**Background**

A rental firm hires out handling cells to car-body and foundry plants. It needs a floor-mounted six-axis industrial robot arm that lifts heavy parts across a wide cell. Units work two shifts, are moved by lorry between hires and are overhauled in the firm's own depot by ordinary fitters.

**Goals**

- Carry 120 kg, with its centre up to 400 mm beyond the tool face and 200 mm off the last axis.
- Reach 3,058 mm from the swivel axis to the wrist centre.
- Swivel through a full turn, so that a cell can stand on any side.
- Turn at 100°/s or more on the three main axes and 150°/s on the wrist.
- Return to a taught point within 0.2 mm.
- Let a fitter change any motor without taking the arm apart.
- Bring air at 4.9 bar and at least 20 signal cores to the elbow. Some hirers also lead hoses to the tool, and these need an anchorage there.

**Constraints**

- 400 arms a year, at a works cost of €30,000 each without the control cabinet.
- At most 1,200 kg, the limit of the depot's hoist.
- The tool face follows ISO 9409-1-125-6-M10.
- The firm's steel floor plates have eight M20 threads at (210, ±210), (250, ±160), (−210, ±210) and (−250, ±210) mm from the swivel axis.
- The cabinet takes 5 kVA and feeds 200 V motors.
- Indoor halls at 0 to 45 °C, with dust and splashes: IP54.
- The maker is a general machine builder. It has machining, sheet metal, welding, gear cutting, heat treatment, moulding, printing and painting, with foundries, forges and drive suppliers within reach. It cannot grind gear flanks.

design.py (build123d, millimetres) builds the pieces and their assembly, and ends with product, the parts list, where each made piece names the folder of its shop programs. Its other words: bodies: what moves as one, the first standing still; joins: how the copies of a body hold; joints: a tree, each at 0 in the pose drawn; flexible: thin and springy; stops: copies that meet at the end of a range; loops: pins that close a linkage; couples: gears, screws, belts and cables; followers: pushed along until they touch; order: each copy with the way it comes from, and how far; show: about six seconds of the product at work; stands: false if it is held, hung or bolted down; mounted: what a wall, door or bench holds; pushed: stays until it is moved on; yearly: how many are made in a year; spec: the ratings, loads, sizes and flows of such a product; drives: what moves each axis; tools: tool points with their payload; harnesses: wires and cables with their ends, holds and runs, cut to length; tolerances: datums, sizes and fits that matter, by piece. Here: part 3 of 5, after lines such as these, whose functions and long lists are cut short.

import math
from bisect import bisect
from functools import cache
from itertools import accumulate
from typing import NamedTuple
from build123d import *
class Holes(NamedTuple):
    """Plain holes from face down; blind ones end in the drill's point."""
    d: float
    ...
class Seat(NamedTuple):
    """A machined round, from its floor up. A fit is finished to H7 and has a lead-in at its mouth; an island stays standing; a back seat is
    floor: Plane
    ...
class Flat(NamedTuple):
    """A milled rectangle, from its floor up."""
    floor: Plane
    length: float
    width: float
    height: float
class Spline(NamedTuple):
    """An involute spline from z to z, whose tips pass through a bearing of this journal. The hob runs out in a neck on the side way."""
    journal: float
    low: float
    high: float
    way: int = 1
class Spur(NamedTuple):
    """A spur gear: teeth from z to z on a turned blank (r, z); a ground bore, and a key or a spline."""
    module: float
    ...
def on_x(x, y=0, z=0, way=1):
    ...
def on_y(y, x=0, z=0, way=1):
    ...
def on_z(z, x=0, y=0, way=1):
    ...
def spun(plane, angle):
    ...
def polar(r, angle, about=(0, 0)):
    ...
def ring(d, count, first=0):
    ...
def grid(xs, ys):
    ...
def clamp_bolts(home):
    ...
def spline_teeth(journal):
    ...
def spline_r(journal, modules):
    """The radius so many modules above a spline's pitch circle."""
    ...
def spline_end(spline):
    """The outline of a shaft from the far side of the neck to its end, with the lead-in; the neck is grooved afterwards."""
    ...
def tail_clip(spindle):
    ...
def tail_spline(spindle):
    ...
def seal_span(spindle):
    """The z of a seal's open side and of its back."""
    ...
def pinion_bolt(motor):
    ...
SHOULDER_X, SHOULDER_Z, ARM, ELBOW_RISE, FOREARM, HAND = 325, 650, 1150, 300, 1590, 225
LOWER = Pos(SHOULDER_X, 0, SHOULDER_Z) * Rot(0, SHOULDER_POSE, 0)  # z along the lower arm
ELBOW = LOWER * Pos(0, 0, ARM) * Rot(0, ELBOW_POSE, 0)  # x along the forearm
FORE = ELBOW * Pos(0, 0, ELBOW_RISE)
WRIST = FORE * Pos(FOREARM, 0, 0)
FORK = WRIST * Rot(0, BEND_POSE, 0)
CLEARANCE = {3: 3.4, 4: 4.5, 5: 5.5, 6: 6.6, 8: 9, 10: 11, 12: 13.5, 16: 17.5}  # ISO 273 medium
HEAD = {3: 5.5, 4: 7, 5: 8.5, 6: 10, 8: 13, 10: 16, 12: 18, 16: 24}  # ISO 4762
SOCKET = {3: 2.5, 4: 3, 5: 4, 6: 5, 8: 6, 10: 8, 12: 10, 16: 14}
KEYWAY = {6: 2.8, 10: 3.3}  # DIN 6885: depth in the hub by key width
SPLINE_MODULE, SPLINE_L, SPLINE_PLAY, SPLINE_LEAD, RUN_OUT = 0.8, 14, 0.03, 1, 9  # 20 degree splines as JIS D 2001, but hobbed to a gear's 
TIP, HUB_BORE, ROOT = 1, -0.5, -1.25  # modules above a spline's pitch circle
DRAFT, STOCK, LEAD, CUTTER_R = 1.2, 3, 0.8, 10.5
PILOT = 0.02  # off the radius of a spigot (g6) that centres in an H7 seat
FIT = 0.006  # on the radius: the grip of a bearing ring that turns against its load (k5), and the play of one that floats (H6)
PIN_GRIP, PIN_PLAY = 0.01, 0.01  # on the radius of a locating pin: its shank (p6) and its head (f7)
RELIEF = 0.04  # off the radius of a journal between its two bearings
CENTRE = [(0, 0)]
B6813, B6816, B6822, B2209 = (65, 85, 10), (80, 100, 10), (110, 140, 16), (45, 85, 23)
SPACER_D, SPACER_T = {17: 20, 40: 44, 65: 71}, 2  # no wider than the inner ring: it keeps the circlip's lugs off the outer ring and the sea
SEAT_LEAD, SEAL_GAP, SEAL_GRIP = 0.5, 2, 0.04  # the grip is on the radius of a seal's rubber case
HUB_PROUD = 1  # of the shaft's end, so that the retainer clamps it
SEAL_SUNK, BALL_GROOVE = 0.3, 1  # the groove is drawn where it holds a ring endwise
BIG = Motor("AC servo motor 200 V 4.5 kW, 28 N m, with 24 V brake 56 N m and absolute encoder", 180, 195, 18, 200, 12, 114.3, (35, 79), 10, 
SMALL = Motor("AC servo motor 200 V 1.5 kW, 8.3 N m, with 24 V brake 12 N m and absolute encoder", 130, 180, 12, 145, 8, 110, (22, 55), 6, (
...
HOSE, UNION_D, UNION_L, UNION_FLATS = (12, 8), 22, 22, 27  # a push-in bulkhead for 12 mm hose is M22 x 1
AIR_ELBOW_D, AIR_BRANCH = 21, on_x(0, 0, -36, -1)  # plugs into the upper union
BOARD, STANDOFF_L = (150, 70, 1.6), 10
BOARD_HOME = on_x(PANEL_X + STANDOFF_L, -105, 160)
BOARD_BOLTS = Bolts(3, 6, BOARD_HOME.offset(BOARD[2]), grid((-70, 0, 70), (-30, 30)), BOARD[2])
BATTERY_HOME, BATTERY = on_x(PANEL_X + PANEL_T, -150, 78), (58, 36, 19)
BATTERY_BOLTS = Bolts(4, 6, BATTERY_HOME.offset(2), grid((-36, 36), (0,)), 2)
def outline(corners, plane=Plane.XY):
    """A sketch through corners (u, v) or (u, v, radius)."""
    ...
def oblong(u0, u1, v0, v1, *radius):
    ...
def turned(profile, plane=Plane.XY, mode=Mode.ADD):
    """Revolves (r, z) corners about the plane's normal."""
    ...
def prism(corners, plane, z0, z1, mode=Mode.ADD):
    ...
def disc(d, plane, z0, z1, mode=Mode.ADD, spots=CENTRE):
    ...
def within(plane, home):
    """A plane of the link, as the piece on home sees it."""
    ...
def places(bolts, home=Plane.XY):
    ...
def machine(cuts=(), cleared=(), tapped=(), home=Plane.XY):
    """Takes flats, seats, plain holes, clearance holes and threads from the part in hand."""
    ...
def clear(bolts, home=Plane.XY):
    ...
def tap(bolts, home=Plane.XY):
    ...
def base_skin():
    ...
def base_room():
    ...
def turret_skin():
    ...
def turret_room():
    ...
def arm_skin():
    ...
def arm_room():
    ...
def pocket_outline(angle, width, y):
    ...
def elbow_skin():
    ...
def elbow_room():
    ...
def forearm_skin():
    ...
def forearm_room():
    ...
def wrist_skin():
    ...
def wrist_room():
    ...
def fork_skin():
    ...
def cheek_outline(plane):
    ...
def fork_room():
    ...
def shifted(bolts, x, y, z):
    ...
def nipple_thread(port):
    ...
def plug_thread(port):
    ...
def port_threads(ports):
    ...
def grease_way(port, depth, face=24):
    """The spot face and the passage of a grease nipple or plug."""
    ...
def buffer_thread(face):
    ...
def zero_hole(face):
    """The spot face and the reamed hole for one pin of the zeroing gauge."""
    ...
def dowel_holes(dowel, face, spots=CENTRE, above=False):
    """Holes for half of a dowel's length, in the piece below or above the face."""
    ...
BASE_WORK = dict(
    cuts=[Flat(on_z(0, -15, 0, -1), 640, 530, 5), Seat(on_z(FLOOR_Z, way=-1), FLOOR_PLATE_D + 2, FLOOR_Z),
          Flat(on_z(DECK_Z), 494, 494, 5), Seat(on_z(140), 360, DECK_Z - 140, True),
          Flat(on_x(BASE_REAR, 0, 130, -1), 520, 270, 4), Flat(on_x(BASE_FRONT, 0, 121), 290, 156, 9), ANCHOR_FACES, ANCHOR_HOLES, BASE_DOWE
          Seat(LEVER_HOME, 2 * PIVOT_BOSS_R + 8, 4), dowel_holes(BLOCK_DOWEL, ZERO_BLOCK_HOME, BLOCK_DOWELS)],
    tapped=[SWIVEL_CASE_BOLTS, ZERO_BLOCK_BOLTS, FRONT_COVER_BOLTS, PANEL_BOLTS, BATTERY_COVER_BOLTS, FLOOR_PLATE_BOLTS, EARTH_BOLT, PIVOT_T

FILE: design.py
TURRET_WORK = dict(
    cuts=[Seat(on_z(TURRET_SEAT - 4, way=-1), 396, 8), Seat(on_z(TURRET_SEAT, way=-1), 344, 4, True),
          Seat(on_z(TURRET_DECK - 29, way=-1), 150, 4), Seat(on_z(TURRET_DECK - 13, way=-1), B6822[1] + 2 * PILOT, 16, True),
          DOG_SEAT, ZERO_PIN_HOLE, CASE_ACCESS, *zero_hole(TURRET_ZERO), grease_way(SHOULDER_OUTLET, 46)[1],
          Flat(on_z(PLATE_TOP, 0, -215), 560, 130, 6), Seat(on_z(TURRET_DECK), TUBE_FLANGE_D + 2, 8),
          Seat(on_z(TURRET_DECK - 14), TUBE_D + 2 * PILOT, 14, True), Flat(on_z(SWIVEL_MOTOR.origin.Z, -163, -48), 210, 200, 10),
          Seat(on_z(440, *tuple(SWIVEL_MOTOR.origin)[:2]), BIG.pilot, 20, True), *[cut for port in TURRET_PORTS for cut in grease_way(port, 34)],
          Seat(on_y(60, SHOULDER_X, SHOULDER_Z, -1), 324, 4), Seat(on_y(65, SHOULDER_X, SHOULDER_Z, -1), 256, 5, True),
          Seat(on_y(NOSE_FACE, *NOSE, -1), 140, 4), Seat(on_y(PIN_FLOOR, *NOSE, -1), *LOWER_SHANK, True),
          Seat(on_y(110, SHOULDER_X, SHOULDER_Z), 256, 4), Seat(on_y(64, SHOULDER_X, SHOULDER_Z), BIG.pilot, 46, True),
          *[Flat(home, 126, 90, 4) for home in PAD_HOMES], Flat(STRAP_FACE, 84, 60, 8), *[Holes(SHOULDER_BUFFER[0] + 2, 7, face.offset(7), CENTRE) for face in HORN_FACES]],
    cleared=[SHOULDER_CARRIER_BOLTS, DRAW_BOLT],
    tapped=[SWIVEL_CARRIER_BOLTS, SWIVEL_MOTOR_BOLTS, TUBE_BOLTS, GUARD_BOLTS, HOOD_BOLTS, *port_threads(TURRET_PORTS),
            SHOULDER_MOTOR_BOLTS, *PAD_BOLTS, STRAP_BOLTS, *map(buffer_thread, HORN_FACES), DOG_BOLTS, plug_thread(SHOULDER_OUTLET)])
ARM_WORK = dict(
    cuts=[Flat(on_z(-182, 0, ARM_PARTING, -1), 80, 110, 8), Seat(on_y(-10), 333, 66), Seat(on_y(-28), 280, 18, True),
          Flat(on_y(HEAD_LUG_Y[1], 125, ARM + 55), 130, 180, 4), Flat(on_y(HEAD_LUG_Y[0], 145, ARM - 15), 70, 30, 23), Seat(on_y(-27, 0, ARM), 286, 24),
          Seat(on_y(-30, 0, ARM), 282, 4), Seat(on_y(-35, 0, ARM), 240, 5, True), *[Seat(hole.offset(-12), CORE_HOLE_D, 20) for hole in CORE_HOLES],
          Seat(on_y(EYE_FACE, 0, EYE_Z, -1), 136, 6), Seat(on_y(EYE_FACE + UPPER_SHANK[1] + 2, 0, EYE_Z, -1), UPPER_SHANK[0], UPPER_SHANK[1] + 2, True),
          Holes(30, 5, on_y(POST_FACE - 5, way=-1), POSTS), *grease_way(SHOULDER_INLET, 22), Holes(40, 5, FOLD_STOP.offset(5), CENTRE),
          *[cut for face in ARM_ZEROS for cut in zero_hole(face)], Holes(12, 6, ARM_HOLES.seat.offset(6), ARM_HOLES.spots), *grease_way(ELBOW_OUTLET, 36, 16), OUTLET_WAY],
    cleared=[SHOULDER_CASE_BOLTS, ELBOW_CARRIER_BOLTS], tapped=[SUPPORT_BOLTS, nipple_thread(SHOULDER_INLET), buffer_thread(FOLD_STOP), ARM_HOLES, plug_thread(ELBOW_OUTLET)])
BRACKET_PAD = Flat(ELBOW_BRACKET_BOLTS.seat.offset(-ELBOW_BRACKET.thick), 140, 70, 6)
ELBOW_WORK = dict(
    cuts=[Seat(on_y(115), 336, 4), Seat(on_y(80), BIG.pilot, 35, True), Seat(on_y(104, *WEB_PLUG), CORE_HOLE_D, 14),
          Seat(on_y(40, way=-1), 330, 4), Seat(on_y(88, way=-1), 280, 48, True), Seat(on_y(-10, *WEB_PLUG, -1), CORE_HOLE_D, 14),
          Flat(on_x(PLATE_X, 0, ELBOW_RISE + 22, -1), 330, 310, 5),
          *[Seat(on_x(PLATE_X + 46, home.origin.Y, ELBOW_RISE + home.origin.Z, -1), SMALL.pilot, 46, True) for home in (ROLL_MOTOR, BEND_MOTOR, TWIST_MOTOR)],
          Flat(on_z(LUG_TOP, sum(TOP_LUGS) / 2), 90, 170, 5), Seat(on_x(ELBOW_FRONT, 0, ELBOW_RISE), 280, 8), Seat(on_x(268, 0, ELBOW_RISE), FOREARM_SPIGOT, ELBOW_FRONT - 268, True),
          *[cut for port in ELBOW_PORTS for cut in grease_way(port, 42, 30)], grease_way(ELBOW_INLET, 28)[1], BRACKET_PAD,
          *zero_hole(ELBOW_ZERO), dowel_holes(DOWEL, Plane(Pos(0, 0, ELBOW_RISE) * FOREARM_DOWEL.location))],
    tapped=[ELBOW_MOTOR_BOLTS, ELBOW_BRACKET_BOLTS, ELBOW_CASE_BOLTS, ELBOW_DOG_BOLTS, *[shifted(bolts, 0, 0, ELBOW_RISE) for bolts in (*WRIST_MOTOR_BOLTS, FOREARM_BOLTS)],
            LUG_HOLES, *port_threads(ELBOW_PORTS), nipple_thread(ELBOW_INLET)])
FOREARM_WORK = dict(
    cuts=[*[Flat(on_z(way * SADDLE_TOP, x, 0, way), 34, 160, 5) for way in (1, -1) for x in SADDLES], *[cut for port in FOREARM_PORTS for cut in grease_way(port, 36, 16)],
          Seat(on_x(COLLAR_X), 290, 7), Seat(on_x(COLLAR_X - 13), 220, 13, True), Seat(on_x(SEAL_PLATE_X), SEAL_PLATE_D, COLLAR_X - 13 - SEAL_PLATE_X),
          Seat(on_x(SPIGOT_X, way=-1), 160, 7), Seat(on_x(ELBOW_FRONT, way=-1), 276, 10, island=FOREARM_SPIGOT - 2 * PILOT), Seat(on_x(SPIGOT_X + INPUT_PILOT[1], way=-1), *INPUT_PILOT, True),
          Seat(FOREARM_BOLTS.seat, 280, 8, island=204, back=True), *zero_hole(FOREARM_ZERO), dowel_holes(DOWEL, FOREARM_DOWEL, above=True)],
    cleared=[FOREARM_BOLTS], tapped=[ROLL_CASE_BOLTS, *SADDLE_HOLES, *port_threads(FOREARM_PORTS), INPUT_BOLTS])
WRIST_WORK = dict(
    cuts=[Seat(on_x(WRIST_BASE - 4, way=-1), 242, 8), Seat(on_x(WRIST_BASE, way=-1), 196, 4, True), Seat(on_x(-235, way=-1), 110, 30), Seat(on_x(-208, way=-1), 72, 27, True),
          Seat(on_y(HEAD_NEAR, way=-1), 134, 4), Seat(on_y(-43, way=-1), 70, 15, True), Seat(on_y(HEAD_FAR), 134, 4), Seat(on_y(30), 52, 26, True), *grease_way(NECK_PORT, 16),
          *[cut for face in WRIST_ZEROS for cut in zero_hole(face)]],
    cleared=[shifted(ROLL_CARRIER_BOLTS, -FOREARM, 0, 0)], tapped=[CARTRIDGE_BOLTS, BEND_CARRIER_BOLTS, JOURNAL_BOLTS, plug_thread(NECK_PORT)])
FORK_WORK = dict(
    cuts=[Seat(on_y(FORK_NEAR, way=-1), 284, 4), Seat(on_y(-128, way=-1), 224, 12, True), Seat(on_y(-90, way=-1), 212, 4), Seat(on_y(-60, way=-1), 160, 30, True),
          Flat(on_y(FORK_FAR, CROSS_X / 2), 256, 150, 4), Seat(on_y(88), 114, 25), Seat(on_y(88, CROSS_X), 114, 25), Seat(on_y(59), B6816[1] + 2 * FIT, 29, True),
          Seat(on_y(78, CROSS_X), 77, 10), Seat(on_y(36, CROSS_X), 52, 42, True), Seat(on_x(FORK_FRONT), 168, 26), Seat(on_x(FORK_FRONT - 7), 128, 7, True), Holes(24, 8, FORK_BOSS.offset(8), CENTRE),
          *[cut for port in FORK_PORTS for cut in grease_way(port, 58, 16)], *zero_hole(FORK_ZERO), zero_hole(FORK_BOSS)[1]],
    tapped=[COVER_BOLTS, BEND_CASE_BOLTS, GEAR_COVER_BOLTS, CROSS_CARTRIDGE_BOLTS, TWIST_CASE_BOLTS, *map(plug_thread, FORK_PORTS)])


def casting(skin, room, work):
    with BuildPart() as piece:
        add(skin)
        add(room, mode=Mode.SUBTRACT)
        machine(**work)
    return piece.part


def make_base():
    return casting(base_skin(), base_room(), BASE_WORK)


def make_turret():
    return casting(turret_skin(), turret_room(), TURRET_WORK)


def make_lower_arm():
    with BuildPart() as arm:
        add(casting(arm_skin(), arm_room(), ARM_WORK))
        for angle in POCKET_ANGLES:
            extrude(pocket_outline(angle, POCKET_W, POCKET_Y), 40, dir=(0, -1, 0), mode=Mode.SUBTRACT)
    return arm.part


def make_elbow_housing():
    return casting(elbow_skin(), elbow_room(), ELBOW_WORK)


def make_forearm():
    return casting(forearm_skin(), forearm_room(), FOREARM_WORK)


def make_wrist_body():
    return casting(wrist_skin(), wrist_room(), WRIST_WORK)


def make_wrist_fork():
    return casting(fork_skin(), fork_room(), FORK_WORK)


# ================================================================ gears and shafts
def half_tooth(module, teeth, r, backlash):
    """Half the angle that a 20 degree involute tooth spans at radius r."""
    base = module * teeth / 2 * math.cos(math.radians(20))
    roll = math.acos(min(base / r, 1))
    return math.degrees((math.pi / 2 - backlash / module) / teeth + math.tan(math.radians(20)) - math.radians(20) - math.tan(roll) + roll)


def teeth_outline(gear, plane, backlash=BACKLASH):
    pitch = gear.module * gear.teeth / 2
    root, tip = pitch - 1.25 * gear.module, pitch + gear.module
    start = max(root, pitch * math.cos(math.radians(20)))
    flank = [(r, half_tooth(gear.module, gear.teeth, r, backlash)) for r in (start, (start + tip) / 2, tip)]
    edges = []
    for k in range(gear.teeth):
        middle, following = 360 * k / gear.teeth, 360 * (k + 1) / gear.teeth
        for side in (-1, 1):
            edges.append(Edge.make_three_point_arc(*[polar(r, middle + side * half) for r, half in flank]))
            if start > root:
                edges.append(Edge.make_line(*[polar(r, middle + side * flank[0][1]) for r in (root, start)]))
        edges.append(Edge.make_three_point_arc(*[polar(tip, middle + side * flank[2][1]) for side in (-1, 0, 1)]))
        edges.append(Edge.make_three_point_arc(*[polar(root, angle) for angle in (middle + flank[0][1], (middle + following) / 2, following - flank[0][1])]))
    return plane * Face(Wire.make_circle(tip + 2), [Wire(edges)])


def keyway(bore, width, z0, z1):
    prism(oblong(0, bore / 2 + KEYWAY[width], -width / 2, width / 2), Plane.XY, z0, z1, Mode.SUBTRACT)


def neck(spline):
    """The groove beside a spline: diameter, from, to."""
    start = spline.high if spline.way > 0 else spline.low - RUN_OUT
    return 2 * spline_r(spline.journal, ROOT) - 0.1, start, start + RUN_OUT


def clip_groove(clip):
    return clip.groove, *sorted((clip.z, clip.z + clip.way * (clip.thick + 0.1)))


def clip_grooves(clips):
    for clip in clips:
        d, z0, z1 = clip_groove(clip)
        turned(oblong(d / 2, clip.seat - d / 2, z0, z1), mode=Mode.SUBTRACT)


def shaft_spline(spline):
    d, z0, z1 = neck(spline)
    turned(oblong(d / 2, spline.journal, z0, z1), mode=Mode.SUBTRACT)
    teeth = Spur(SPLINE_MODULE, spline_teeth(spline.journal), (spline.low, spline.high), [])
    extrude(teeth_outline(teeth, on_z(spline.low), SPLINE_PLAY), spline.high - spline.low, dir=(0, 0, 1), mode=Mode.SUBTRACT)


def broach_outline(journal):
    teeth = spline_teeth(journal)
    flank = [(r, half_tooth(SPLINE_MODULE, teeth, r, 0)) for r in (spline_r(journal, height) for height in (HUB_BORE - 0.1, 0.2, TIP + 0.1))]
    return [polar(r, 360 * k / teeth + side * half) for k in range(teeth) for side in (-1, 1) for r, half in flank[::-side]]


def hub_spline(spline):
    prism(broach_outline(spline.journal), Plane.XY, spline.low, spline.high, Mode.SUBTRACT)


def spur_gear(gear):
    with BuildPart() as wheel:
        tip = gear.module * (gear.teeth / 2 + 1)
        turned([(r + (r == tip), z) for r, z in gear.blank])
        extrude(teeth_outline(gear, on_z(gear.span[0])), gear.span[1] - gear.span[0], dir=(0, 0, 1), mode=Mode.SUBTRACT)
        if gear.spline:
            hub_spline(gear.spline)
        if gear.key:
            seat = [z for r, z in gear.blank if 0 <= r - gear.bore / 2 < 1]
            keyway(gear.bore, gear.key, min(seat), max(seat))
    return wheel.part


def screwed_gear(gear, bolts, home):
    with BuildPart() as wheel:
        add(spur_gear(gear))
        clear(bolts, home)
    return wheel.part


def make_centre_gear():
    return screwed_gear(CENTRE_GEAR, CENTRE_GEAR_BOLTS, CENTRE_GEAR_HOME)

def make_swivel_pinion():
    return spur_gear(SWIVEL_PINION)


def make_roll_pinion():
    return spur_gear(ROLL_PINION)


def make_bend_pinion():
    return spur_gear(BEND_PINION)


def make_twist_pinion():
    return spur_gear(TWIST_PINION)


def make_roll_gear():
    return screwed_gear(ROLL_WHEEL, ROLL_WHEEL_BOLTS, ROLL_WHEEL_HOME)


def make_bend_gear():
    return screwed_gear(BEND_WHEEL, BEND_WHEEL_BOLTS, BEND_WHEEL_HOME)


def make_twist_gear():
    return spur_gear(TWIST_WHEEL)


@cache
def make_cross_gear():
    return spur_gear(CROSS_GEAR)


def cone_distance(gear):
    return MITRE_MODULE * gear.teeth / math.sqrt(2)


def mitre_blank(gear):
    """The turned outline: toe cone, tip cone and back cone, then the shaft."""
    heel = cone_distance(gear)
    toe = heel - gear.face
    tips = [((g + MITRE_MODULE * g / heel) / math.sqrt(2), -(g - MITRE_MODULE * g / heel) / math.sqrt(2)) for g in (toe, heel)]
    front, back = gear.shaft[-1][1], gear.shaft[0][1]
    return [(toe * math.sqrt(2) + front, front), *tips, (heel * math.sqrt(2) + back, back), *gear.shaft]


def mitre_flank(gear):
    """One side of a tooth space on the back cone, (across, above the pitch cone): root corner, then three points of the flank's arc."""
    heel, teeth = cone_distance(gear), gear.teeth * math.sqrt(2)
    base, root = heel * math.cos(math.radians(20)), -1.25 * MITRE_MODULE
    points = [polar(r, 180 / teeth - half_tooth(MITRE_MODULE, teeth, r, MITRE_PLAY)) for r in (base, heel + 0.5, heel + MITRE_MODULE + 0.5)]
    flank = [(across, up - heel) for up, across in points]
    return [(flank[0][0] - (flank[0][1] - root) * math.tan(math.radians(6)), root), *flank]


def mitre_gear(gear, bolt=None):
    heel, flank = cone_distance(gear), mitre_flank(gear)
    with BuildPart() as space:
        for g in (heel - gear.face - 1, heel + 1):
            with BuildSketch(Plane((g / math.sqrt(2), 0, -g / math.sqrt(2)), x_dir=(0, 1, 0), z_dir=(1, 0, -1))):
                with BuildLine():
                    right, left = ([(side * u * g / heel, v * g / heel) for u, v in flank] for side in (1, -1))
                    Polyline(left[1], left[0], right[0], right[1])
                    ThreePointArc(*right[1:])
                    ThreePointArc(*left[1:])
                    Line(left[3], right[3])
                make_face()
        loft(ruled=True)
    with BuildPart() as mitre:
        turned(mitre_blank(gear))
        with PolarLocations(0, gear.teeth, 180 / gear.teeth):
            add(space.part, mode=Mode.SUBTRACT)
        shaft_spline(gear.spline)
        clip_grooves(gear.clips)
        if bolt:
            tap(end_thread(gear, bolt))
    return mitre.part


def end_thread(gear, bolt):
    return bolt._replace(seat=on_z(min(z for r, z in gear.shaft) - bolt.grip, way=-1))


def make_bend_mitre_gear():
    return mitre_gear(BEND_MITRE)


def make_bend_input_mitre_gear():
    return mitre_gear(BEND_INPUT_MITRE, BEND_MITRE_BOLT)


def make_twist_mitre_gear():
    return mitre_gear(TWIST_MITRE)


@cache
def make_cross_mitre_gear():
    return mitre_gear(CROSS_MITRE, CROSS_GEAR_BOLT)


def make_twist_input_mitre_gear():
    return mitre_gear(TWIST_INPUT_MITRE, TWIST_MITRE_BOLT)


def shaft_outline(shaft):
    bar, bore, rear, front = shaft.bar / 2, shaft.bore / 2, spline_end(shaft.rear), spline_end(shaft.front)
    return [(bore, shaft.rear.low), *rear[::-1], (bar, rear[0][1] + RUN_OUT), (bar, front[0][1] - RUN_OUT), *front, (bore, shaft.front.high)]


def drive_shaft(profile, splines, clips=(), tapped=()):
    with BuildPart() as piece:
        turned(profile)
        for spline in splines:
            shaft_spline(spline)
        clip_grooves(clips)
        for bolts in tapped:
            tap(bolts, on_x(0))
    return piece.part


def long_shaft(shaft):
    return drive_shaft(shaft_outline(shaft), [shaft.rear, shaft.front])


def make_roll_shaft():
    return drive_shaft(ROLL_SHAFT, [tail_spline(ROLL_SPINDLE)], [tail_clip(ROLL_SPINDLE)], [ROLL_WHEEL_BOLTS])


def make_bend_shaft():
    return drive_shaft(BEND_SHAFT, [tail_spline(BEND_SPINDLE)], [tail_clip(BEND_SPINDLE)], [BEND_WHEEL_BOLTS])


def make_twist_shaft():
    return drive_shaft(TWIST_SHAFT, [TWIST_WHEEL_STUB, tail_spline(TWIST_SPINDLE)], [tail_clip(TWIST_SPINDLE)], [TWIST_WHEEL_BOLT])


def make_front_roll_shaft():
    return long_shaft(FRONT_ROLL_SHAFT)


def make_front_bend_shaft():
    return long_shaft(FRONT_BEND_SHAFT)


def make_front_twist_shaft():
    return long_shaft(FRONT_TWIST_SHAFT)


# ================================================================ turned pieces
def bush(bore, d, length, lead=LEAD):
    """The outline of a plain sleeve with a lead-in at both mouths."""
    return [(bore / 2 + lead, 0), (d / 2, 0), (d / 2, length), (bore / 2 + lead, length), (bore / 2, length - lead), (bore / 2, lead)]


def round_piece(profile, home=Plane.XY, **work):
    with BuildPart() as piece:
        turned(profile)
        machine(home=home, **work)
    return piece.part


def coupling_outline(journal, d):
    return bush(2 * spline_r(journal, HUB_BORE), d, COUPLING_L, 1.5)


@cache
def coupling(journal, d):
    with BuildPart() as sleeve:
        turned(coupling_outline(journal, d))
        hub_spline(Spline(journal, 0, COUPLING_L))
        for z in COUPLING_HOLES:
            disc(COUPLING_SCREW[0], on_x(0, 0, z, -1), 0, d, Mode.SUBTRACT)
    return sleeve.part


def make_roll_coupling():
    return coupling(*ROLL_COUPLING)


def make_bend_coupling():
    return coupling(*BEND_COUPLING)


def make_twist_coupling():
    return coupling(*TWIST_COUPLING)


@cache
def make_cross_spacer():
    return round_piece(bush(*CROSS_SPACER, 0.3))


def spacer_sizes(spindle):
    return spindle.tail[0] + 0.1, SPACER_D[spindle.tail[0]], SPACER_T


def make_roll_spacer():
    return plain_ring(*spacer_sizes(ROLL_SPINDLE))


def make_bend_spacer():
    return plain_ring(*spacer_sizes(BEND_SPINDLE))


def make_twist_spacer():
    return plain_ring(*spacer_sizes(TWIST_SPINDLE))


def make_input_cartridge():
    return round_piece(INPUT_CARTRIDGE, on_x(0), cleared=[INPUT_BOLTS])


def seal_plate_outline():
    return bush(INPUT_SEAL[1], SEAL_PLATE_D - 2 * BOND_GAP, INPUT_SEAL[2])


def make_seal_plate():
    return round_piece(seal_plate_outline())


def make_mitre_cartridge():
    return round_piece(CARTRIDGE, on_x(0), cleared=[CARTRIDGE_BOLTS])


def make_bend_journal():
    return round_piece(JOURNAL, on_y(0, way=-1), cleared=[JOURNAL_BOLTS])


def make_cross_cartridge():
    return round_piece(CROSS_CARTRIDGE, on_y(0, CROSS_X, way=-1), cleared=[CROSS_CARTRIDGE_BOLTS])


def pin_outline(face, d, grip):
    """A strut pin about the middle of its bearing: pressed shank, the collar on which the eye's seal runs, and journal. A shank thicker than the collar tapers into it."""
    root, half, shank, collar, journal = STRUT_Y - face, B2209[2] / 2, (d + PIN_PRESS) / 2, EYE_SEAL[0] / 2, B2209[0] / 2 - PIN_PLAY
    step = [(collar + 3, root), (collar, root + 5.5)] if shank > collar else [(collar, root)]
    return [(0, root - grip), (shank - 1, root - grip), (shank, root - grip + 3), (shank, root), *step, (collar, -half - 2), (collar - LEAD, -half),
            (journal, -half), (journal, half - HUB_PROUD - LEAD), (journal - LEAD, half - HUB_PROUD), (0, half - HUB_PROUD)]


def make_lower_pin():
    return round_piece(pin_outline(NOSE_FACE, *LOWER_SHANK), LOWER_PIN, tapped=[RETAINER_BOLTS[0], DRAW_BOLT])


def make_upper_pin():
    return round_piece(pin_outline(EYE_FACE, *UPPER_SHANK), UPPER_PIN, tapped=RETAINER_BOLTS[1:])


def make_swivel_dog():
    return round_piece(DOG, DOG_HOME, cleared=[DOG_BOLTS])


def make_elbow_dog():
    with BuildPart() as dog:
        revolve(outline(oblong(*ELBOW_DOG_RADII, 0, ELBOW_DOG_T), Plane.XZ.rotated((0, 0, 90 - ELBOW_DOG_ARC / 2))), Axis.Z, ELBOW_DOG_ARC)
        clear(ELBOW_DOG_BOLTS, ELBOW_DOG_HOME)
    return dog.part


def make_stop_lever():
    with BuildPart() as lever:
        prism(oblong(-LEVER_TAIL, LEVER_L, -LEVER_W / 2, LEVER_W / 2), Plane.XY, 0, LEVER_H)
        disc(PIVOT_D + 0.2, Plane.XY, 0, LEVER_H, Mode.SUBTRACT)
        disc(8, LEVER_FACES[0], -LEVER_W, 0, Mode.SUBTRACT)
    return lever.part


def make_grease_pan():
    return round_piece(bush(TUBE_SEAL[1], PAN_D, PAN_T)[1:-1] + [(TUBE_SEAL[1] / 2, 0)], PAN_HOME, cleared=[PAN_BOLTS])


def make_tube_liner():
    return round_piece(TUBE_LINER)


def cap_outline(eye):
    """The spigot reaches the bearing's outer ring, and keeps it on its shoulder."""
    end = B2209[2] / 2 + 0.1 - eye[2]
    return [(36, end), (41.7, end), (42.48, end + LEAD), (42.48, 0), (56, 0), (56, 7), (53, 10), (0, 10), (0, 3), (36, 3)]


def make_lower_eye_cap():
    return round_piece(cap_outline(LOWER_EYE), CAP_HOMES[0], cleared=CAP_BOLTS[:1])


def make_upper_eye_cap():
    return round_piece(cap_outline(UPPER_EYE), CAP_HOMES[1], cleared=CAP_BOLTS[1:])


@cache
def make_support_post():
    return round_piece(bush(CLEARANCE[8], POST_D, POST_FACE - SUPPORT_Y, 0.5))


def make_guard_tube():
    with BuildPart() as tube:
        add(round_piece(GUARD_TUBE, on_z(TURRET_DECK), cleared=[TUBE_BOLTS]))
        for d, z0, z1 in (LINER_GROOVE, GLAND_GROOVE):
            disc(d, Plane.XY, z0, z1, Mode.SUBTRACT)
    return tube.part


def cover_outline():
    reach, angle, width = COVER_EAR
    with BuildSketch() as rim:
        with Locations(Rot(0, 0, angle)):
            Rectangle(reach + 5, width, align=(Align.MIN, Align.CENTER))
        Circle(reach - 0.5, mode=Mode.INTERSECT)
        Circle(COVER_R)
        fillet(rim.vertices().filter_by(lambda v: abs(Vector(v).length - COVER_R) < 0.01 and v.X < 0), 7)
    return rim.sketch


def make_wrist_cover():
    with BuildPart() as cover:
        turned(COVER)
        turned(oblong(COVER_GROOVE[0], 115, *COVER_GROOVE[1:]), mode=Mode.SUBTRACT)
        extrude(cover_outline(), 40, both=True, mode=Mode.INTERSECT)
        machine(cleared=[COVER_BOLTS], home=COVER_HOME)
        disc(COVER_PLUG.d, Plane.XY, 0, 40, Mode.SUBTRACT)
    return cover.part


TOOL_FLANGE_WORK = dict(cuts=[FLANGE_DOWELS, *[Holes(18, 4, hole.seat.offset(4), CENTRE) for hole in HOSE_HOLES]], cleared=[FLANGE_BOLTS], tapped=[FLANGE_HOLES, *HOSE_HOLES])


def make_tool_flange():
    return round_piece(TOOL_FLANGE, FLANGE_FACE, **TOOL_FLANGE_WORK)


def make_zero_block():
    with BuildPart() as block:
        Box(*ZERO_BLOCK, align=(Align.CENTER, Align.CENTER, Align.MIN))
        with Locations((0, 0, ZERO_BLOCK[2])):
            Box(ZERO_BLOCK[0], ZERO_SLOT[0], 2 * ZERO_SLOT[1], mode=Mode.SUBTRACT)
        machine([dowel_holes(BLOCK_DOWEL, ZERO_BLOCK_HOME, BLOCK_DOWELS, above=True)], [ZERO_BLOCK_BOLTS], home=ZERO_BLOCK_HOME)
    return block.part


# ================================================================ sheet pieces
def bend_plane(sheet, flange):
    """At the flange's first corner: x out of the plate's edge, y up, z back along the edge."""
    start, end = (Vector(*sheet.corners[k][:2]) for k in flange[:2])
    along = (end - start).normalized()
    return Plane(sheet.home.location * Plane(start, x_dir=(along.Y, -along.X, 0), z_dir=-along).location), (end - start).length


def sheet_piece(sheet, cleared=(), tapped=(), holes=()):
    t, r = sheet.thick, sheet.radius
    with BuildPart() as piece:
        prism(sheet.corners, sheet.home, 0, t)
        for flange in sheet.flanges:
            plane, width = bend_plane(sheet, flange)
            top = r + t + flange[3]
            elbow = [(-t, 0), (r + t, 0, r + t), (r + t, top), (r, top), (r, t, r), (-t, t)]
            prism(elbow if flange[2] > 0 else [(u, t - v, *bend) for u, v, *bend in elbow], plane, -width, 0)
        for bolts in cleared:
            disc(CLEARANCE[bolts.d], bolts.seat, -t, 0, Mode.SUBTRACT, bolts.spots)
        for bolts in tapped:
            disc(bolts.d, bolts.seat, -bolts.grip - t, -bolts.grip, Mode.SUBTRACT, bolts.spots)
        for d, face, spots in holes:
            disc(d, face, -t, 0, Mode.SUBTRACT, spots)
    return piece.part


def local(bolts, home):
    return bolts._replace(seat=within(bolts.seat, home))


SHEET_THREADS = {
    "floor plate": [BRACKET_BOLTS],
    "connector panel": [MAIN_SOCKET_BOLTS, USER_SOCKET_BOLTS[0], *BLANK_BOLTS],
    "battery cover": [BATTERY_BOLTS],
    "guard": [*map(clamp_bolts, GUARD_CLAMPS)],
    "cable bracket": [local(clamp_bolts(TRUNK_CLAMP), BRACKET_HOME)],
    "strap": [clamp_bolts(STRAP_CLAMP)],
    "support": [*map(clamp_bolts, SUPPORT_CLAMPS)],
    "elbow bracket": [*map(clamp_bolts, ELBOW_CLAMPS), USER_SOCKET_BOLTS[1]]}


def make_front_cover():
    return sheet_piece(FRONT_COVER, [FRONT_COVER_BOLTS])


def gasket(sheet, windows, patterns):
    with BuildPart() as piece:
        prism(sheet.corners, sheet.home, 0, sheet.thick)
        for window in windows:
            prism(oblong(*window[2:], 14), sheet.home, 0, sheet.thick, Mode.SUBTRACT)
        machine(cleared=patterns)
    return piece.part


def make_front_gasket():
    return gasket(FRONT_GASKET, BASE_ROOMS[6:], [FRONT_COVER_BOLTS])


def make_rear_gasket():
    return gasket(REAR_GASKET, BASE_ROOMS[4:6], [PANEL_BOLTS, BATTERY_COVER_BOLTS])


def make_label_plate():
    return sheet_piece(LABEL_PLATE, [LABEL_BOLTS])


@cache
def make_blanking_plate():
    return sheet_piece(BLANK, [local(BLANK_BOLTS[0], BLANK_HOMES[0])])


def make_floor_plate():
    return round_piece(oblong(0, FLOOR_PLATE_D / 2, FLOOR_Z - FLOOR_PLATE_T, FLOOR_Z), cleared=[FLOOR_PLATE_BOLTS], tapped=SHEET_THREADS["floor plate"])


def make_connector_panel():
    with BuildPart() as panel:
        add(sheet_piece(PANEL, [PANEL_BOLTS], SHEET_THREADS["connector panel"], [(USER_SOCKET_D + 1, USER_SOCKETS[0], CENTRE), (UNION_D + 0.5, AIR_PORTS[0], CENTRE)]))
        w, h = MAIN_SOCKET_CUT
        prism(oblong(-w / 2 - 0.5, w / 2 + 0.5, -h / 2 - 0.5, h / 2 + 0.5, 3), MAIN_SOCKET, -PANEL.thick, 0, Mode.SUBTRACT)
    return panel.part


def make_battery_cover():
    standoffs = (STANDOFF_D, BOARD_HOME.offset(BATTERY_COVER.thick - STANDOFF_L), BOARD_BOLTS.spots)
    return sheet_piece(BATTERY_COVER, [BATTERY_COVER_BOLTS], SHEET_THREADS["battery cover"], [standoffs])


@cache
def make_transport_pad():
    return sheet_piece(PAD, [local(PAD_BOLTS[0], PAD_HOMES[0])])


def make_turret_guard():
    return sheet_piece(GUARD, [GUARD_BOLTS], SHEET_THREADS["guard"])


def make_cable_hood():
    return sheet_piece(HOOD, [HOOD_BOLTS], [HOOD_SPARES])


def make_cable_bracket():
    return sheet_piece(CABLE_BRACKET, [local(BRACKET_BOLTS, BRACKET_HOME)], SHEET_THREADS["cable bracket"])


def make_rear_bracket():
    return sheet_piece(STRAP, [STRAP_BOLTS], SHEET_THREADS["strap"])


def make_harness_support():
    return sheet_piece(SUPPORT, [SUPPORT_BOLTS], SHEET_THREADS["support"])


def make_elbow_bracket():
    holes = [(USER_SOCKET_D + 1, USER_SOCKETS[1], CENTRE), (UNION_D + 0.5, AIR_PORTS[1], CENTRE)]
    return sheet_piece(ELBOW_BRACKET, [ELBOW_BRACKET_BOLTS], SHEET_THREADS["elbow bracket"], holes)


def make_gear_cover():
    with BuildPart() as cover:
        extrude(cheek_outline(Plane.XY), GEAR_COVER_T)
        machine(cleared=[GEAR_COVER_BOLTS], tapped=[GEAR_COVER_PLUGS], home=on_y(FORK_FAR))
    return cover.part


@cache
def make_pin_retainer():
    return round_piece(oblong(CLEARANCE[10] / 2, RETAINER[0] / 2, 0, RETAINER[1]))


def make_swivel_pinion_retainer():
    return plain_ring(CLEARANCE[BIG.end_screw[0]], *BIG.retainer)


def make_wrist_pinion_retainer():
    return plain_ring(CLEARANCE[SMALL.end_screw[0]], *SMALL.retainer)


def make_encoder_board():
    with BuildPart() as board:
        prism(oblong(-BOARD[0] / 2, BOARD[0] / 2, -BOARD[1] / 2, BOARD[1] / 2), Plane.XY, 0, BOARD[2])
        disc(3.2, Plane.XY, 0, BOARD[2], Mode.SUBTRACT, BOARD_BOLTS.spots)
    return board.part


# ================================================================ bought parts
def hexagon(flats):
    return ring(flats / math.cos(math.radians(30)), 6)

@cache
def cap_screw(d, length):
    with BuildPart() as screw:
        tip, edge = min(0.12 * d, 0.6), d / 11
        turned([(0, -length), (d / 2 - tip, -length), (d / 2, tip - length), (d / 2, 0), (HEAD[d] / 2, 0), (HEAD[d] / 2, 0.9 * d), (HEAD[d] / 2 - edge, d), (0, d)])
        prism(hexagon(SOCKET[d]), Plane.XY, 0.45 * d, d, Mode.SUBTRACT)
    return screw.part


@cache
def set_screw(d, length):
    with BuildPart() as screw:
        turned([(0, -length), (0.38 * d, -length), (d / 2, 0.12 * d - length), (d / 2, 0), (0, 0)])
        prism(hexagon(d / 2), Plane.XY, -0.39 * length, 0, Mode.SUBTRACT)
    return screw.part


@cache
def dowel_pin(d, length):
    return round_piece([(0, 0), (0.4 * d, 0), (d / 2, 0.1 * d), (d / 2, length - 0.1 * d), (0.4 * d, length), (0, length)])


def diamond_pin(d, length):
    """A dowel whose upper half keeps two lands, on y: it clocks the piece and gives way along x, toward the first locator."""
    shank, head = d / 2 + PIN_GRIP, d / 2 - PIN_PLAY
    with BuildPart() as pin:
        add(round_piece([(0, 0), (0.4 * d, 0), (shank, 0.1 * d), (shank, length / 2), (head, length / 2), (head, length - 0.1 * d), (0.4 * d, length), (0, length)]))
        with BuildSketch(on_z(length / 2)):
            Circle(d)
            Polygon((0.4 * d, 0), (0, 0.7 * d), (-0.4 * d, 0), (0, -0.7 * d), align=None, mode=Mode.SUBTRACT)
        extrude(amount=length, mode=Mode.SUBTRACT)
    return pin.part


@cache
def plain_ring(bore, d, width):
    return round_piece(oblong(bore / 2, d / 2, 0, width))


def raceway(size, gap, depth):
    """The face between a bearing's rings; the balls and seals count as part of the outer ring"""
    r, width = size[0] / 2 + 0.16 * (size[1] - size[0]) + gap, size[2]
    return r, [(r, 0.3 * width + gap), (r - depth, 0.3 * width + gap), (r - depth, 0.7 * width - gap), (r, 0.7 * width - gap)] * bool(depth)


@cache
def inner_ring(size, groove=0):
    r, race = raceway(size, 0, groove)
    return round_piece([(size[0] / 2, 0), (r, 0), *race, (r, size[2]), (size[0] / 2, size[2])])


@cache
def outer_ring(size, groove=0):
    (bore, d, width), (r, race) = size, raceway(size, 0.05, groove)
    land, front = d / 2 - 0.16 * (d - bore), width - SEAL_SUNK
    return round_piece([(d / 2, 0), (land, 0), (land, SEAL_SUNK), (r, SEAL_SUNK), *race, (r, front), (land, front), (land, width), (d / 2, width)])


@cache
def lip_seal(shaft, d, width):
    r, out = shaft / 2, d / 2 + SEAL_GRIP
    return round_piece([(r, 1), (r + 2, 1), (r + 2.5, width - 2.5), (out - 2, width - 2.5), (out - 2, 0), (out, 0), (out, width), (r + 1, width), (r + 1, 4), (r, 3)])


@cache
def circlip(seat, groove, thick, lug):
    """It stands on z = 0, with its two lugs toward +x."""
    r = groove / 2
    with BuildPart() as clip:
        with BuildSketch():
            Circle(r + 0.7 * lug)
            Circle(r, mode=Mode.SUBTRACT)
            with Locations(*[polar(r + 0.54 * lug, side * math.degrees(lug / r)) for side in (1, -1)]):
                Circle(0.46 * lug)
                Circle(0.2 * lug, mode=Mode.SUBTRACT)
            Rectangle(groove, 0.7 * lug, align=(Align.MIN, Align.CENTER), mode=Mode.SUBTRACT)
        extrude(amount=thick)
    return clip.part


def reducer_input(reducer, motor=None, spline=None, **work):
    """The input gear; on a motor's shaft it has no bearings of its own, and centres between the cranks' gears."""
    with BuildPart() as sleeve:
        turned(reducer.sleeve)
        if motor:
            seat = [z for r, z in reducer.sleeve if 0 <= r - motor.shaft[0] / 2 < 1]
            keyway(motor.shaft[0], motor.key, min(seat), max(seat))
        if spline:
            hub_spline(spline)
        machine(**work)
    return sleeve.part


def swivel_case():
    ways = [SWIVEL_SCALLOPS, SWIVEL_SUMP, *grease_way(SWIVEL_DRAIN, 58, 16)]
    return round_piece(SWIVEL.case, SWIVEL.home, cuts=ways, cleared=[SWIVEL_CASE_BOLTS], tapped=[PAN_BOLTS, plug_thread(SWIVEL_DRAIN)])


def shoulder_carrier():
    ways = [CRANK_ROOMS, Holes(8, 45, within(SHOULDER_OUTLET.offset(-45), SHOULDER_CARRIER), CENTRE)]
    return round_piece(SHOULDER.carrier, cuts=ways, tapped=[local(SHOULDER_CARRIER_BOLTS, SHOULDER_CARRIER)])


def motor_frame(motor, corner):
    """The housing's square, with its corners cut back for the flange screws."""
    h = motor.square / 2
    quarter = [(h, h - corner), (h - corner + 4, h - corner + 4, 8), (h - corner, h)]
    return [(*tuple(Vector(u, v).rotate(Axis.Z, angle))[:2], *r) for angle in (0, 90, 180, 270) for u, v, *r in quarter]


def stator_length(motor):
    return motor.flange + motor.rotor[1] + 14


@cache
def motor_stator(motor):
    h, shaft = motor.square / 2, motor.shaft[0] + 5
    with BuildPart() as stator:
        prism(oblong(-h, h, -h, h, 0.09 * motor.square), Plane.XY, -motor.flange, 0)
        prism(motor_frame(motor, 0.23 * motor.square), Plane.XY, -stator_length(motor), -motor.flange)
        turned([(0, 0), (motor.pilot / 2 - 0.02, 0), (motor.pilot / 2 - 0.02, 3.2), (motor.pilot / 2 - LEAD, 4), (0, 4)])
        with PolarLocations(h, 4):
            with Locations(*[(0, v * h, -(stator_length(motor) + motor.flange) / 2) for v in (-0.4, 0.4)]):
                Box(4, 5, motor.rotor[1], mode=Mode.SUBTRACT)
        disc(motor.rotor[0] + 1.4, Plane.XY, -stator_length(motor), -motor.flange, Mode.SUBTRACT)
        disc(shaft + 0.1, Plane.XY, -motor.flange, 4, Mode.SUBTRACT)
        disc(CLEARANCE[motor.screw], Plane.XY, -motor.flange, 0, Mode.SUBTRACT, ring(motor.circle, 4, 45))
    return stator.part


@cache
def motor_rotor(motor):
    (d, length), (drum, stack), front = motor.shaft, motor.rotor, -motor.flange
    r, collar, rear = d / 2 + 2.5, d / 2 + 7, -stator_length(motor)
    shoulder = 12 if motor is BIG else 9
    with BuildPart() as rotor:
        turned([(0, length), (d / 2 - 1, length), (d / 2, length - 1), (d / 2, shoulder), (r, shoulder), (r, front - 0.1), (collar, front - 0.1), (collar, front - 7), (drum / 2, front - 7),
                (drum / 2, rear + 7), (collar, rear + 7), (collar, rear + 0.1), (r, rear + 0.1), (r, 2 - motor.length), (5, 2 - motor.length), (5, -motor.length - 14), (0, -motor.length - 14)])
        with BuildSketch(Plane((0, 0, (length + shoulder) / 2), x_dir=(0, 0, 1), z_dir=(1, 0, 0))):
            SlotOverall(length - shoulder - 8, motor.key)
        extrude(amount=d / 2 + KEYWAY[motor.key] - 0.3)
        tap(pinion_bolt(motor))
    return rotor.part


@cache
def motor_brake(motor):
    """The rear housing, which holds the spring brake and carries the two sockets."""
    with BuildPart() as brake:
        prism(motor_frame(motor, 0.23 * motor.square), Plane.XY, -motor.length, -stator_length(motor))
        chamfer(brake.faces().sort_by(Axis.Z)[0].edges(), 2)
        if motor is SMALL:
            for socket, d in zip(SMALL_SOCKETS, (19, 14)):
                disc(d, socket, -19, 0)
        disc(motor.shaft[0] + 5.1, Plane.XY, -motor.length, 0, Mode.SUBTRACT)
    return brake.part


@cache
def motor_socket_box():
    half = SOCKET_BOX[0] / 2
    with BuildPart() as box:
        prism(oblong(-half, half, -half, half, 6), Plane.XY, 0, SOCKET_BOX[1])
        for socket, d in zip(BIG_SOCKETS, (40, 14)):
            disc(d, socket, -24, 0)
    return box.part


@cache
def motor_encoder(motor):
    (d, length), z = motor.encoder, -motor.length
    return round_piece([(5.2, z), (d / 2, z), (d / 2, z - 0.45 * length), (d / 2 - 5, z - 0.5 * length), (d / 2 - 7, z - length, 4), (0, z - length), (0, z - 15), (5.2, z - 15)])


def strut_eye(radius, z0, z1, bolts, home):
    """A strut's eye about z, with its bearing seat and the cap's threads."""
    half = B2209[2] / 2
    turned([(0, z0), (radius, z0, 4), (radius, z1, 6), (0, z1)])
    turned([(0, z0), (EYE_SEAL[1] / 2, z0), (EYE_SEAL[1] / 2, -half), (B2209[1] / 2, -half), (B2209[1] / 2, z1 + 10), (0, z1 + 10)], mode=Mode.SUBTRACT)
    tap(bolts, home)


def strut_cylinder():
    with BuildPart() as cylinder:
        turned(STRUT_BARREL, on_x(0))
        prism(hexagon(14), CHARGING_VALVE, 0, 7)
        disc(8, CHARGING_VALVE, 7, 14)
        strut_eye(*LOWER_EYE, CAP_BOLTS[0], LOWER_PIN)
        machine(grease_way(EYE_PORT, 34, 16), tapped=[plug_thread(EYE_PORT)])
    return cylinder.part


def strut_rod():
    with BuildPart() as rod:
        turned(STRUT_ROD, on_x(0, way=-1))
        prism(ring(2 * STRUT_NUT[0], 6), on_x(0, way=-1), STRUT_NUT[1], STRUT_NUT[1] + STRUT_NUT[2])
        strut_eye(*UPPER_EYE, CAP_BOLTS[1], UPPER_PIN)
    return rod.part


@cache
def saddle_clamp(d):
    r, t, foot = d / 2, CLAMP_T, CLAMP_PITCH / 2 + 8
    with BuildPart() as clamp:
        with BuildSketch(Plane.YZ):
            Rectangle(2 * foot, t, align=(Align.CENTER, Align.MIN))
            for radius, mode in ((r + t, Mode.ADD), (r, Mode.SUBTRACT)):
                SlotCenterToCenter(d, 2 * radius, 90, mode=mode)
            Rectangle(2 * foot, 2 * d, align=(Align.CENTER, Align.MIN), mode=Mode.INTERSECT)
        extrude(amount=CLAMP_W / 2, both=True)
        clear(clamp_bolts(Plane.XY))
    return clamp.part


@cache
def stop_buffer(d, height):
    return round_piece([(0, -10), (4, -10), (4, 0), (d / 2, 0), (d / 2, height, 2), (0, height)])


def pivot_screw():
    r, head, top = PIVOT_THREAD.d / 2, PIVOT_HEAD[0] / 2, PIVOT_L + PIVOT_HEAD[1]
    with BuildPart() as screw:
        turned([(0, -PIVOT_THREAD.length), (r, -PIVOT_THREAD.length), (r, 0), (PIVOT_D / 2, 0), (PIVOT_D / 2, PIVOT_L), (head, PIVOT_L), (head, top, 1), (0, top)])
        prism(hexagon(6), Plane.XY, top - 5, top, Mode.SUBTRACT)
    return screw.part


@cache
def gland_half():
    """Rubber between two steel plates, whose bead snaps into the tube; its screws then swell it against the tube and the trunk."""
    r, out, (low, high) = TRUNK_D / 2, TUBE_BORE / 2 + SEAL_GRIP, GLAND_BEAD
    with BuildPart() as half:
        turned([(r, -GLAND_DEPTH, 4), (out, -GLAND_DEPTH, 1), (out, low), (GLAND_GROOVE[0] / 2, high), (out, high), (out, 0), (COLLAR_D / 2, 0), (COLLAR_D / 2, GLAND_PLATE), (r, GLAND_PLATE, 4)])
        split(bisect_by=Plane.XZ)
        with Locations(*[(u, v, GLAND_PLATE) for u, v in ring(r + out + 6, 4, 45)[2:]]):
            add(cap_screw(6, GLAND_DEPTH))
    return half.part


@cache
def grease_nipple():
    with BuildPart() as nipple:
        turned([(0, -5.5), (4, -5.5), (4, 3), (2.2, 7), (3.3, 9.5, 1.5), (2, 12), (0, 12)])
        prism(hexagon(9), Plane.XY, 0, 3.5)
    return nipple.part


@cache
def core_plug():
    r = CORE_HOLE_D / 2 + 0.1  # DIN 443 plugs are over size
    return round_piece([(r - 2, 0), (r, 0), (r, 11, 2), (0, 11), (0, 9), (r - 2, 9)])


def o_ring():
    with BuildPart() as seal:
        Torus(sum(COVER_RING) / 2, COVER_RING[1] / 2)
    return seal.part


def main_socket():
    w, h = (size / 2 for size in MAIN_SOCKET_CUT)
    with BuildPart() as socket:
        prism(oblong(*[side * size / 2 for size in MAIN_SOCKET_FLANGE for side in (-1, 1)], 4), Plane.XY, 0, MAIN_SOCKET_BOLTS.grip)
        prism(oblong(-w, w, -h, h, 4), Plane.XY, -14, 0)
        prism(oblong(-w - 3, w + 3, -h - 3, h + 3, 5), Plane.XY, 0, 28)
        prism(oblong(-w, w, -h, h, 2), Plane.XY, 14, 28, Mode.SUBTRACT)
        for k, (d, pins) in enumerate(MODULES):
            disc(d, on_z(0, 0, (k - 2.5) * MODULE_W), 14, 23, spots=pins)
        for side in (1, -1):
            disc(7, on_x(0, 0, 19, side), w + 1, w + 7, spots=grid((-22, 22), (0,)))
        clear(MAIN_SOCKET_BOLTS, MAIN_SOCKET)
    return socket.part


@cache
def user_socket():
    with BuildPart() as socket:
        prism(oblong(*[side * USER_FLANGE / 2 for side in (-1, 1, -1, 1)], 4), Plane.XY, 0, 4)
        turned([(0, -BACKSHELL), (USER_SOCKET_D / 2, -BACKSHELL, 3), (USER_SOCKET_D / 2, 12), (20, 12), (20, 26, 2), (0, 26)])
        clear(USER_SOCKET_BOLTS[0], USER_SOCKETS[0])
    return socket.part


@cache
def air_union():
    with BuildPart() as union:
        disc(UNION_D, Plane.XY, -UNION_L, 0)
        prism(hexagon(UNION_FLATS), Plane.XY, 0, 16)
        disc(HOSE[1], Plane.XY, -UNION_L, 16, Mode.SUBTRACT)
        disc(HOSE[0], Plane.XY, -UNION_L, 0, Mode.SUBTRACT)
        disc(15, Plane.XY, 4, 16, Mode.SUBTRACT)  # Rc3/8
    return union.part


def air_elbow():
    corner, mouth = AIR_BRANCH.origin.Z, HOSE[1] + UNION_L
    with BuildPart() as elbow:
        disc(HOSE[0], Plane.XY, corner, 0)
        disc(AIR_ELBOW_D + 1, Plane.XY, corner - HOSE[0], corner + HOSE[0])
        disc(AIR_ELBOW_D, AIR_BRANCH, 0, mouth)
        disc(HOSE[1] + 1, Plane.XY, corner - HOSE[0] / 2, 0, Mode.SUBTRACT)
        disc(HOSE[1], AIR_BRANCH, 0, mouth, Mode.SUBTRACT)
        disc(HOSE[0], AIR_BRANCH, HOSE[1], mouth, Mode.SUBTRACT)
    return elbow.part


@cache
def union_nut():
    with BuildPart() as nut:
        prism(hexagon(UNION_FLATS), Plane.XY, 0, 5)
        disc(UNION_D, Plane.XY, 0, 5, Mode.SUBTRACT)
    return nut.part


def battery_pack():
    length, width, height = BATTERY
    with BuildPart() as pack:
        prism(oblong(-length / 2 - 14, length / 2 + 14, -8, 8, 4), Plane.XY, 0, BATTERY_BOLTS.grip)
        prism(oblong(-length / 2, length / 2, -width / 2, width / 2, 4), Plane.XY, 0, height)
        clear(BATTERY_BOLTS, BATTERY_HOME)
    return pack.part


# ================================================================ where the turning parts stand
def placed(link, plane):
    return Plane(link * plane.location)


def meshed(driver, teeth, home, its_teeth):
    """Turns home so that its gear's space takes the driver's tooth. Mitre gears share their origin."""
    gap = home.origin - driver.origin
    gap -= driver.z_dir * gap.dot(driver.z_dir)
    toward, back = (gap.normalized(), -gap.normalized()) if gap.length > 1 else (-home.z_dir, -driver.z_dir)
    sides = driver.z_dir.cross(toward), home.z_dir.cross(back)
    has, stands = (math.degrees(math.atan2(p.x_dir.dot(side), p.x_dir.dot(line))) for p, side, line in zip((driver, home), sides, (toward, back)))
    return spun(home, sides[0].dot(sides[1]) * (has * teeth + 180) / its_teeth - stands)


ROLL_LINE, WRIST_LINE = placed(FORE, on_x(0)), placed(WRIST, on_x(0))
BIG_MOTORS = [SWIVEL_MOTOR, SHOULDER_MOTOR, placed(ELBOW, ELBOW_MOTOR)]
SOCKET_BOXES = [placed(home.location, spun(SOCKET_BOX_HOME, angle)) for home, angle in zip(BIG_MOTORS, (90, 0, 0))]
SMALL_MOTORS = [placed(FORE, home) for home in (ROLL_MOTOR, BEND_MOTOR, TWIST_MOTOR)]
BIG_ROTORS = [meshed(CENTRE_GEAR_HOME, CENTRE_GEAR.teeth, SWIVEL_MOTOR, SWIVEL_PINION.teeth), *BIG_MOTORS[1:]]
WRIST_PAIRS = [(ROLL_WHEEL, ROLL_PINION), (BEND_WHEEL, BEND_PINION), (TWIST_WHEEL, TWIST_PINION)]
WHEELS = [placed(FORE, home) for home in (ROLL_WHEEL_HOME, BEND_WHEEL_HOME, TWIST_WHEEL_HOME)]
SMALL_ROTORS = [meshed(ROLL_LINE, wheel.teeth, motor, pinion.teeth) for motor, (wheel, pinion) in zip(SMALL_MOTORS, WRIST_PAIRS)]
BEND_INPUT = meshed(WRIST_LINE, BEND_MITRE.teeth, placed(WRIST, on_y(0)), BEND_MITRE.teeth)
FIRST_CROSS = meshed(WRIST_LINE, TWIST_MITRE.teeth, placed(WRIST, on_y(0, way=-1)), CROSS_MITRE.teeth)
SECOND_CROSS = meshed(FIRST_CROSS, CROSS_GEAR.teeth, placed(FORK, on_y(0, CROSS_X, way=-1)), CROSS_GEAR.teeth)
TWIST_INPUT = meshed(SECOND_CROSS, CROSS_MITRE.teeth, placed(FORK, on_x(CROSS_X, way=-1)), TWIST_INPUT_MITRE.teeth)
CROSSES = [FIRST_CROSS, SECOND_CROSS]
SHOULDER_CARRIER, ELBOW_CARRIER = placed(Pos(SHOULDER_X, 0, SHOULDER_Z), SHOULDER.home), placed(Pos(0, 0, ARM), ELBOW_DRIVE.home)
STRUT_TOP = placed(LOWER, UPPER_PIN).origin
STRUT_WAY = (STRUT_TOP - LOWER_PIN.origin).normalized()
STRUT_EYES = [Plane(origin, STRUT_WAY, LOWER_PIN.z_dir) for origin in (LOWER_PIN.origin, STRUT_TOP)]
PINS = [LOWER_PIN, placed(LOWER, UPPER_PIN)]
CAPS = [eye.offset(size[2]) for eye, size in zip(STRUT_EYES, (LOWER_EYE, UPPER_EYE))]
ROLL_RUNS = [(ROLL_LINE, ROLL_SPINDLE)]
BEND_RUNS, TWIST_RUNS = [(WRIST_LINE, BEND_MITRE_SPINDLE), (ROLL_LINE, BEND_SPINDLE)], [(WRIST_LINE, TWIST_MITRE_SPINDLE), (ROLL_LINE, TWIST_SPINDLE)]
REAR_SPLINES, FRONT_SPLINES = [shaft.rear for shaft in (FRONT_ROLL_SHAFT, FRONT_BEND_SHAFT, FRONT_TWIST_SHAFT)], [FRONT_BEND_SHAFT.front, FRONT_TWIST_SHAFT.front]
ARM_CLAMPS = [STRAP_CLAMP, *GUARD_CLAMPS, *[placed(LOWER, home) for home in SUPPORT_CLAMPS], *[placed(ELBOW, home) for home in ELBOW_CLAMPS]]
NIPPLES = [TURRET_PORTS[0], placed(LOWER, SHOULDER_INLET), placed(ELBOW, ELBOW_INLET), placed(ELBOW, ELBOW_PORTS[0]), placed(FORE, FOREARM_PORTS[0])]
GREASE_PLUGS = [TURRET_PORTS[1], SHOULDER_OUTLET, placed(LOWER, ELBOW_OUTLET), placed(FORE, FOREARM_PORTS[1]), placed(WRIST, NECK_PORT), *[placed(FORK, port) for port in FORK_PORTS],
                placed(STRUT_EYES[0].location, EYE_PORT), SWIVEL_DRAIN, placed(ELBOW, ELBOW_PORTS[1])]
PLUGS = [*[placed(LOWER, hole.offset(-12)) for hole in CORE_HOLES], placed(ELBOW, on_y(104, *WEB_PLUG)), placed(ELBOW, on_y(-10, *WEB_PLUG, -1))]
BUFFERS = [*[placed(LEVER_HOME.location, face) for face in LEVER_FACES], placed(LOWER, FOLD_STOP)]
SOCKETS, UNIONS = ([pair[0], placed(ELBOW, pair[1])] for pair in (USER_SOCKETS, AIR_PORTS))
STILL, FLIP = Location(), Rot(180, 0, 0)


def screws(link, *patterns):
    return [link * at * cap_screw(bolts.d, bolts.length) for bolts in patterns for at in places(bolts)]


def coupling_home(spline):
    """A long shaft's coupling covers its spline and the neck."""
    return ROLL_LINE.offset(neck(spline)[2] - COUPLING_L if spline.way > 0 else neck(spline)[1]).location


def coupling_screw(spline, z):
    return coupling_home(spline) * on_x(-neck(spline)[0] / 2 - COUPLING_SCREW[1], 0, z, -1).location * set_screw(*COUPLING_SCREW)


def facing(line, z, way):
    return line.offset(z).location * (FLIP if way < 0 else STILL)


def head_rings(runs, ring):
    return [facing(line, spindle.start, spindle.way) * ring(spindle.bearing, BALL_GROOVE / 2) for line, spindle in runs]


def tail_rings(runs, ring):
    return [facing(line, spindle.end, -spindle.way) * ring(spindle.tail, BALL_GROOVE / 2) for line, spindle in runs]


def shaft_seals(runs):
    return [facing(line, seal_span(spindle)[0], spindle.way) * lip_seal(spindle.seal[0] - 2 * RELIEF, *spindle.seal[1:]) for line, spindle in runs]


def spacers(runs, spacer):
    return [facing(line, spindle.end, spindle.way) * spacer for line, spindle in runs]


def circlips(runs):
    return [facing(line, tail_clip(spindle).z, spindle.way) * circlip(*tail_clip(spindle)[:4]) for line, spindle in runs]


def shim(home, gear, size):
    """Behind a mitre gear's shoulder."""
    return home.offset(gear.shaft[1][1] - SHIM_T).location * plain_ring(size[0] + 0.1, size[1], SHIM_T)


def output_seal(link, reducer):
    return link * reducer.home.offset(reducer.seal[3]).location * lip_seal(reducer.seal[0] - 2 * PILOT, *reducer.seal[1:3])


if __name__ == "__main__":
    assembly = Compound(children=[
        STILL * make_base(),  # Base-1
        STILL * make_front_gasket(),  # Front gasket-1
        STILL * make_rear_gasket(),  # Rear gasket-1
        STILL * make_front_cover(),  # Front cover-1
        *screws(STILL, FRONT_COVER_BOLTS),  # Front cover screw
        STILL * make_floor_plate(),  # Floor plate-1
        *screws(STILL, FLOOR_PLATE_BOLTS),  # Floor plate screw
        STILL * make_connector_panel(),  # Connector panel-1
        *screws(STILL, PANEL_BOLTS),  # Panel screw
        *[home.location * make_blanking_plate() for home in BLANK_HOMES],  # Blanking plate
        *screws(STILL, *BLANK_BOLTS),  # Blanking plate screw
        MAIN_SOCKET.location * main_socket(),  # Main socket-1
        *screws(STILL, MAIN_SOCKET_BOLTS),  # Main socket screw
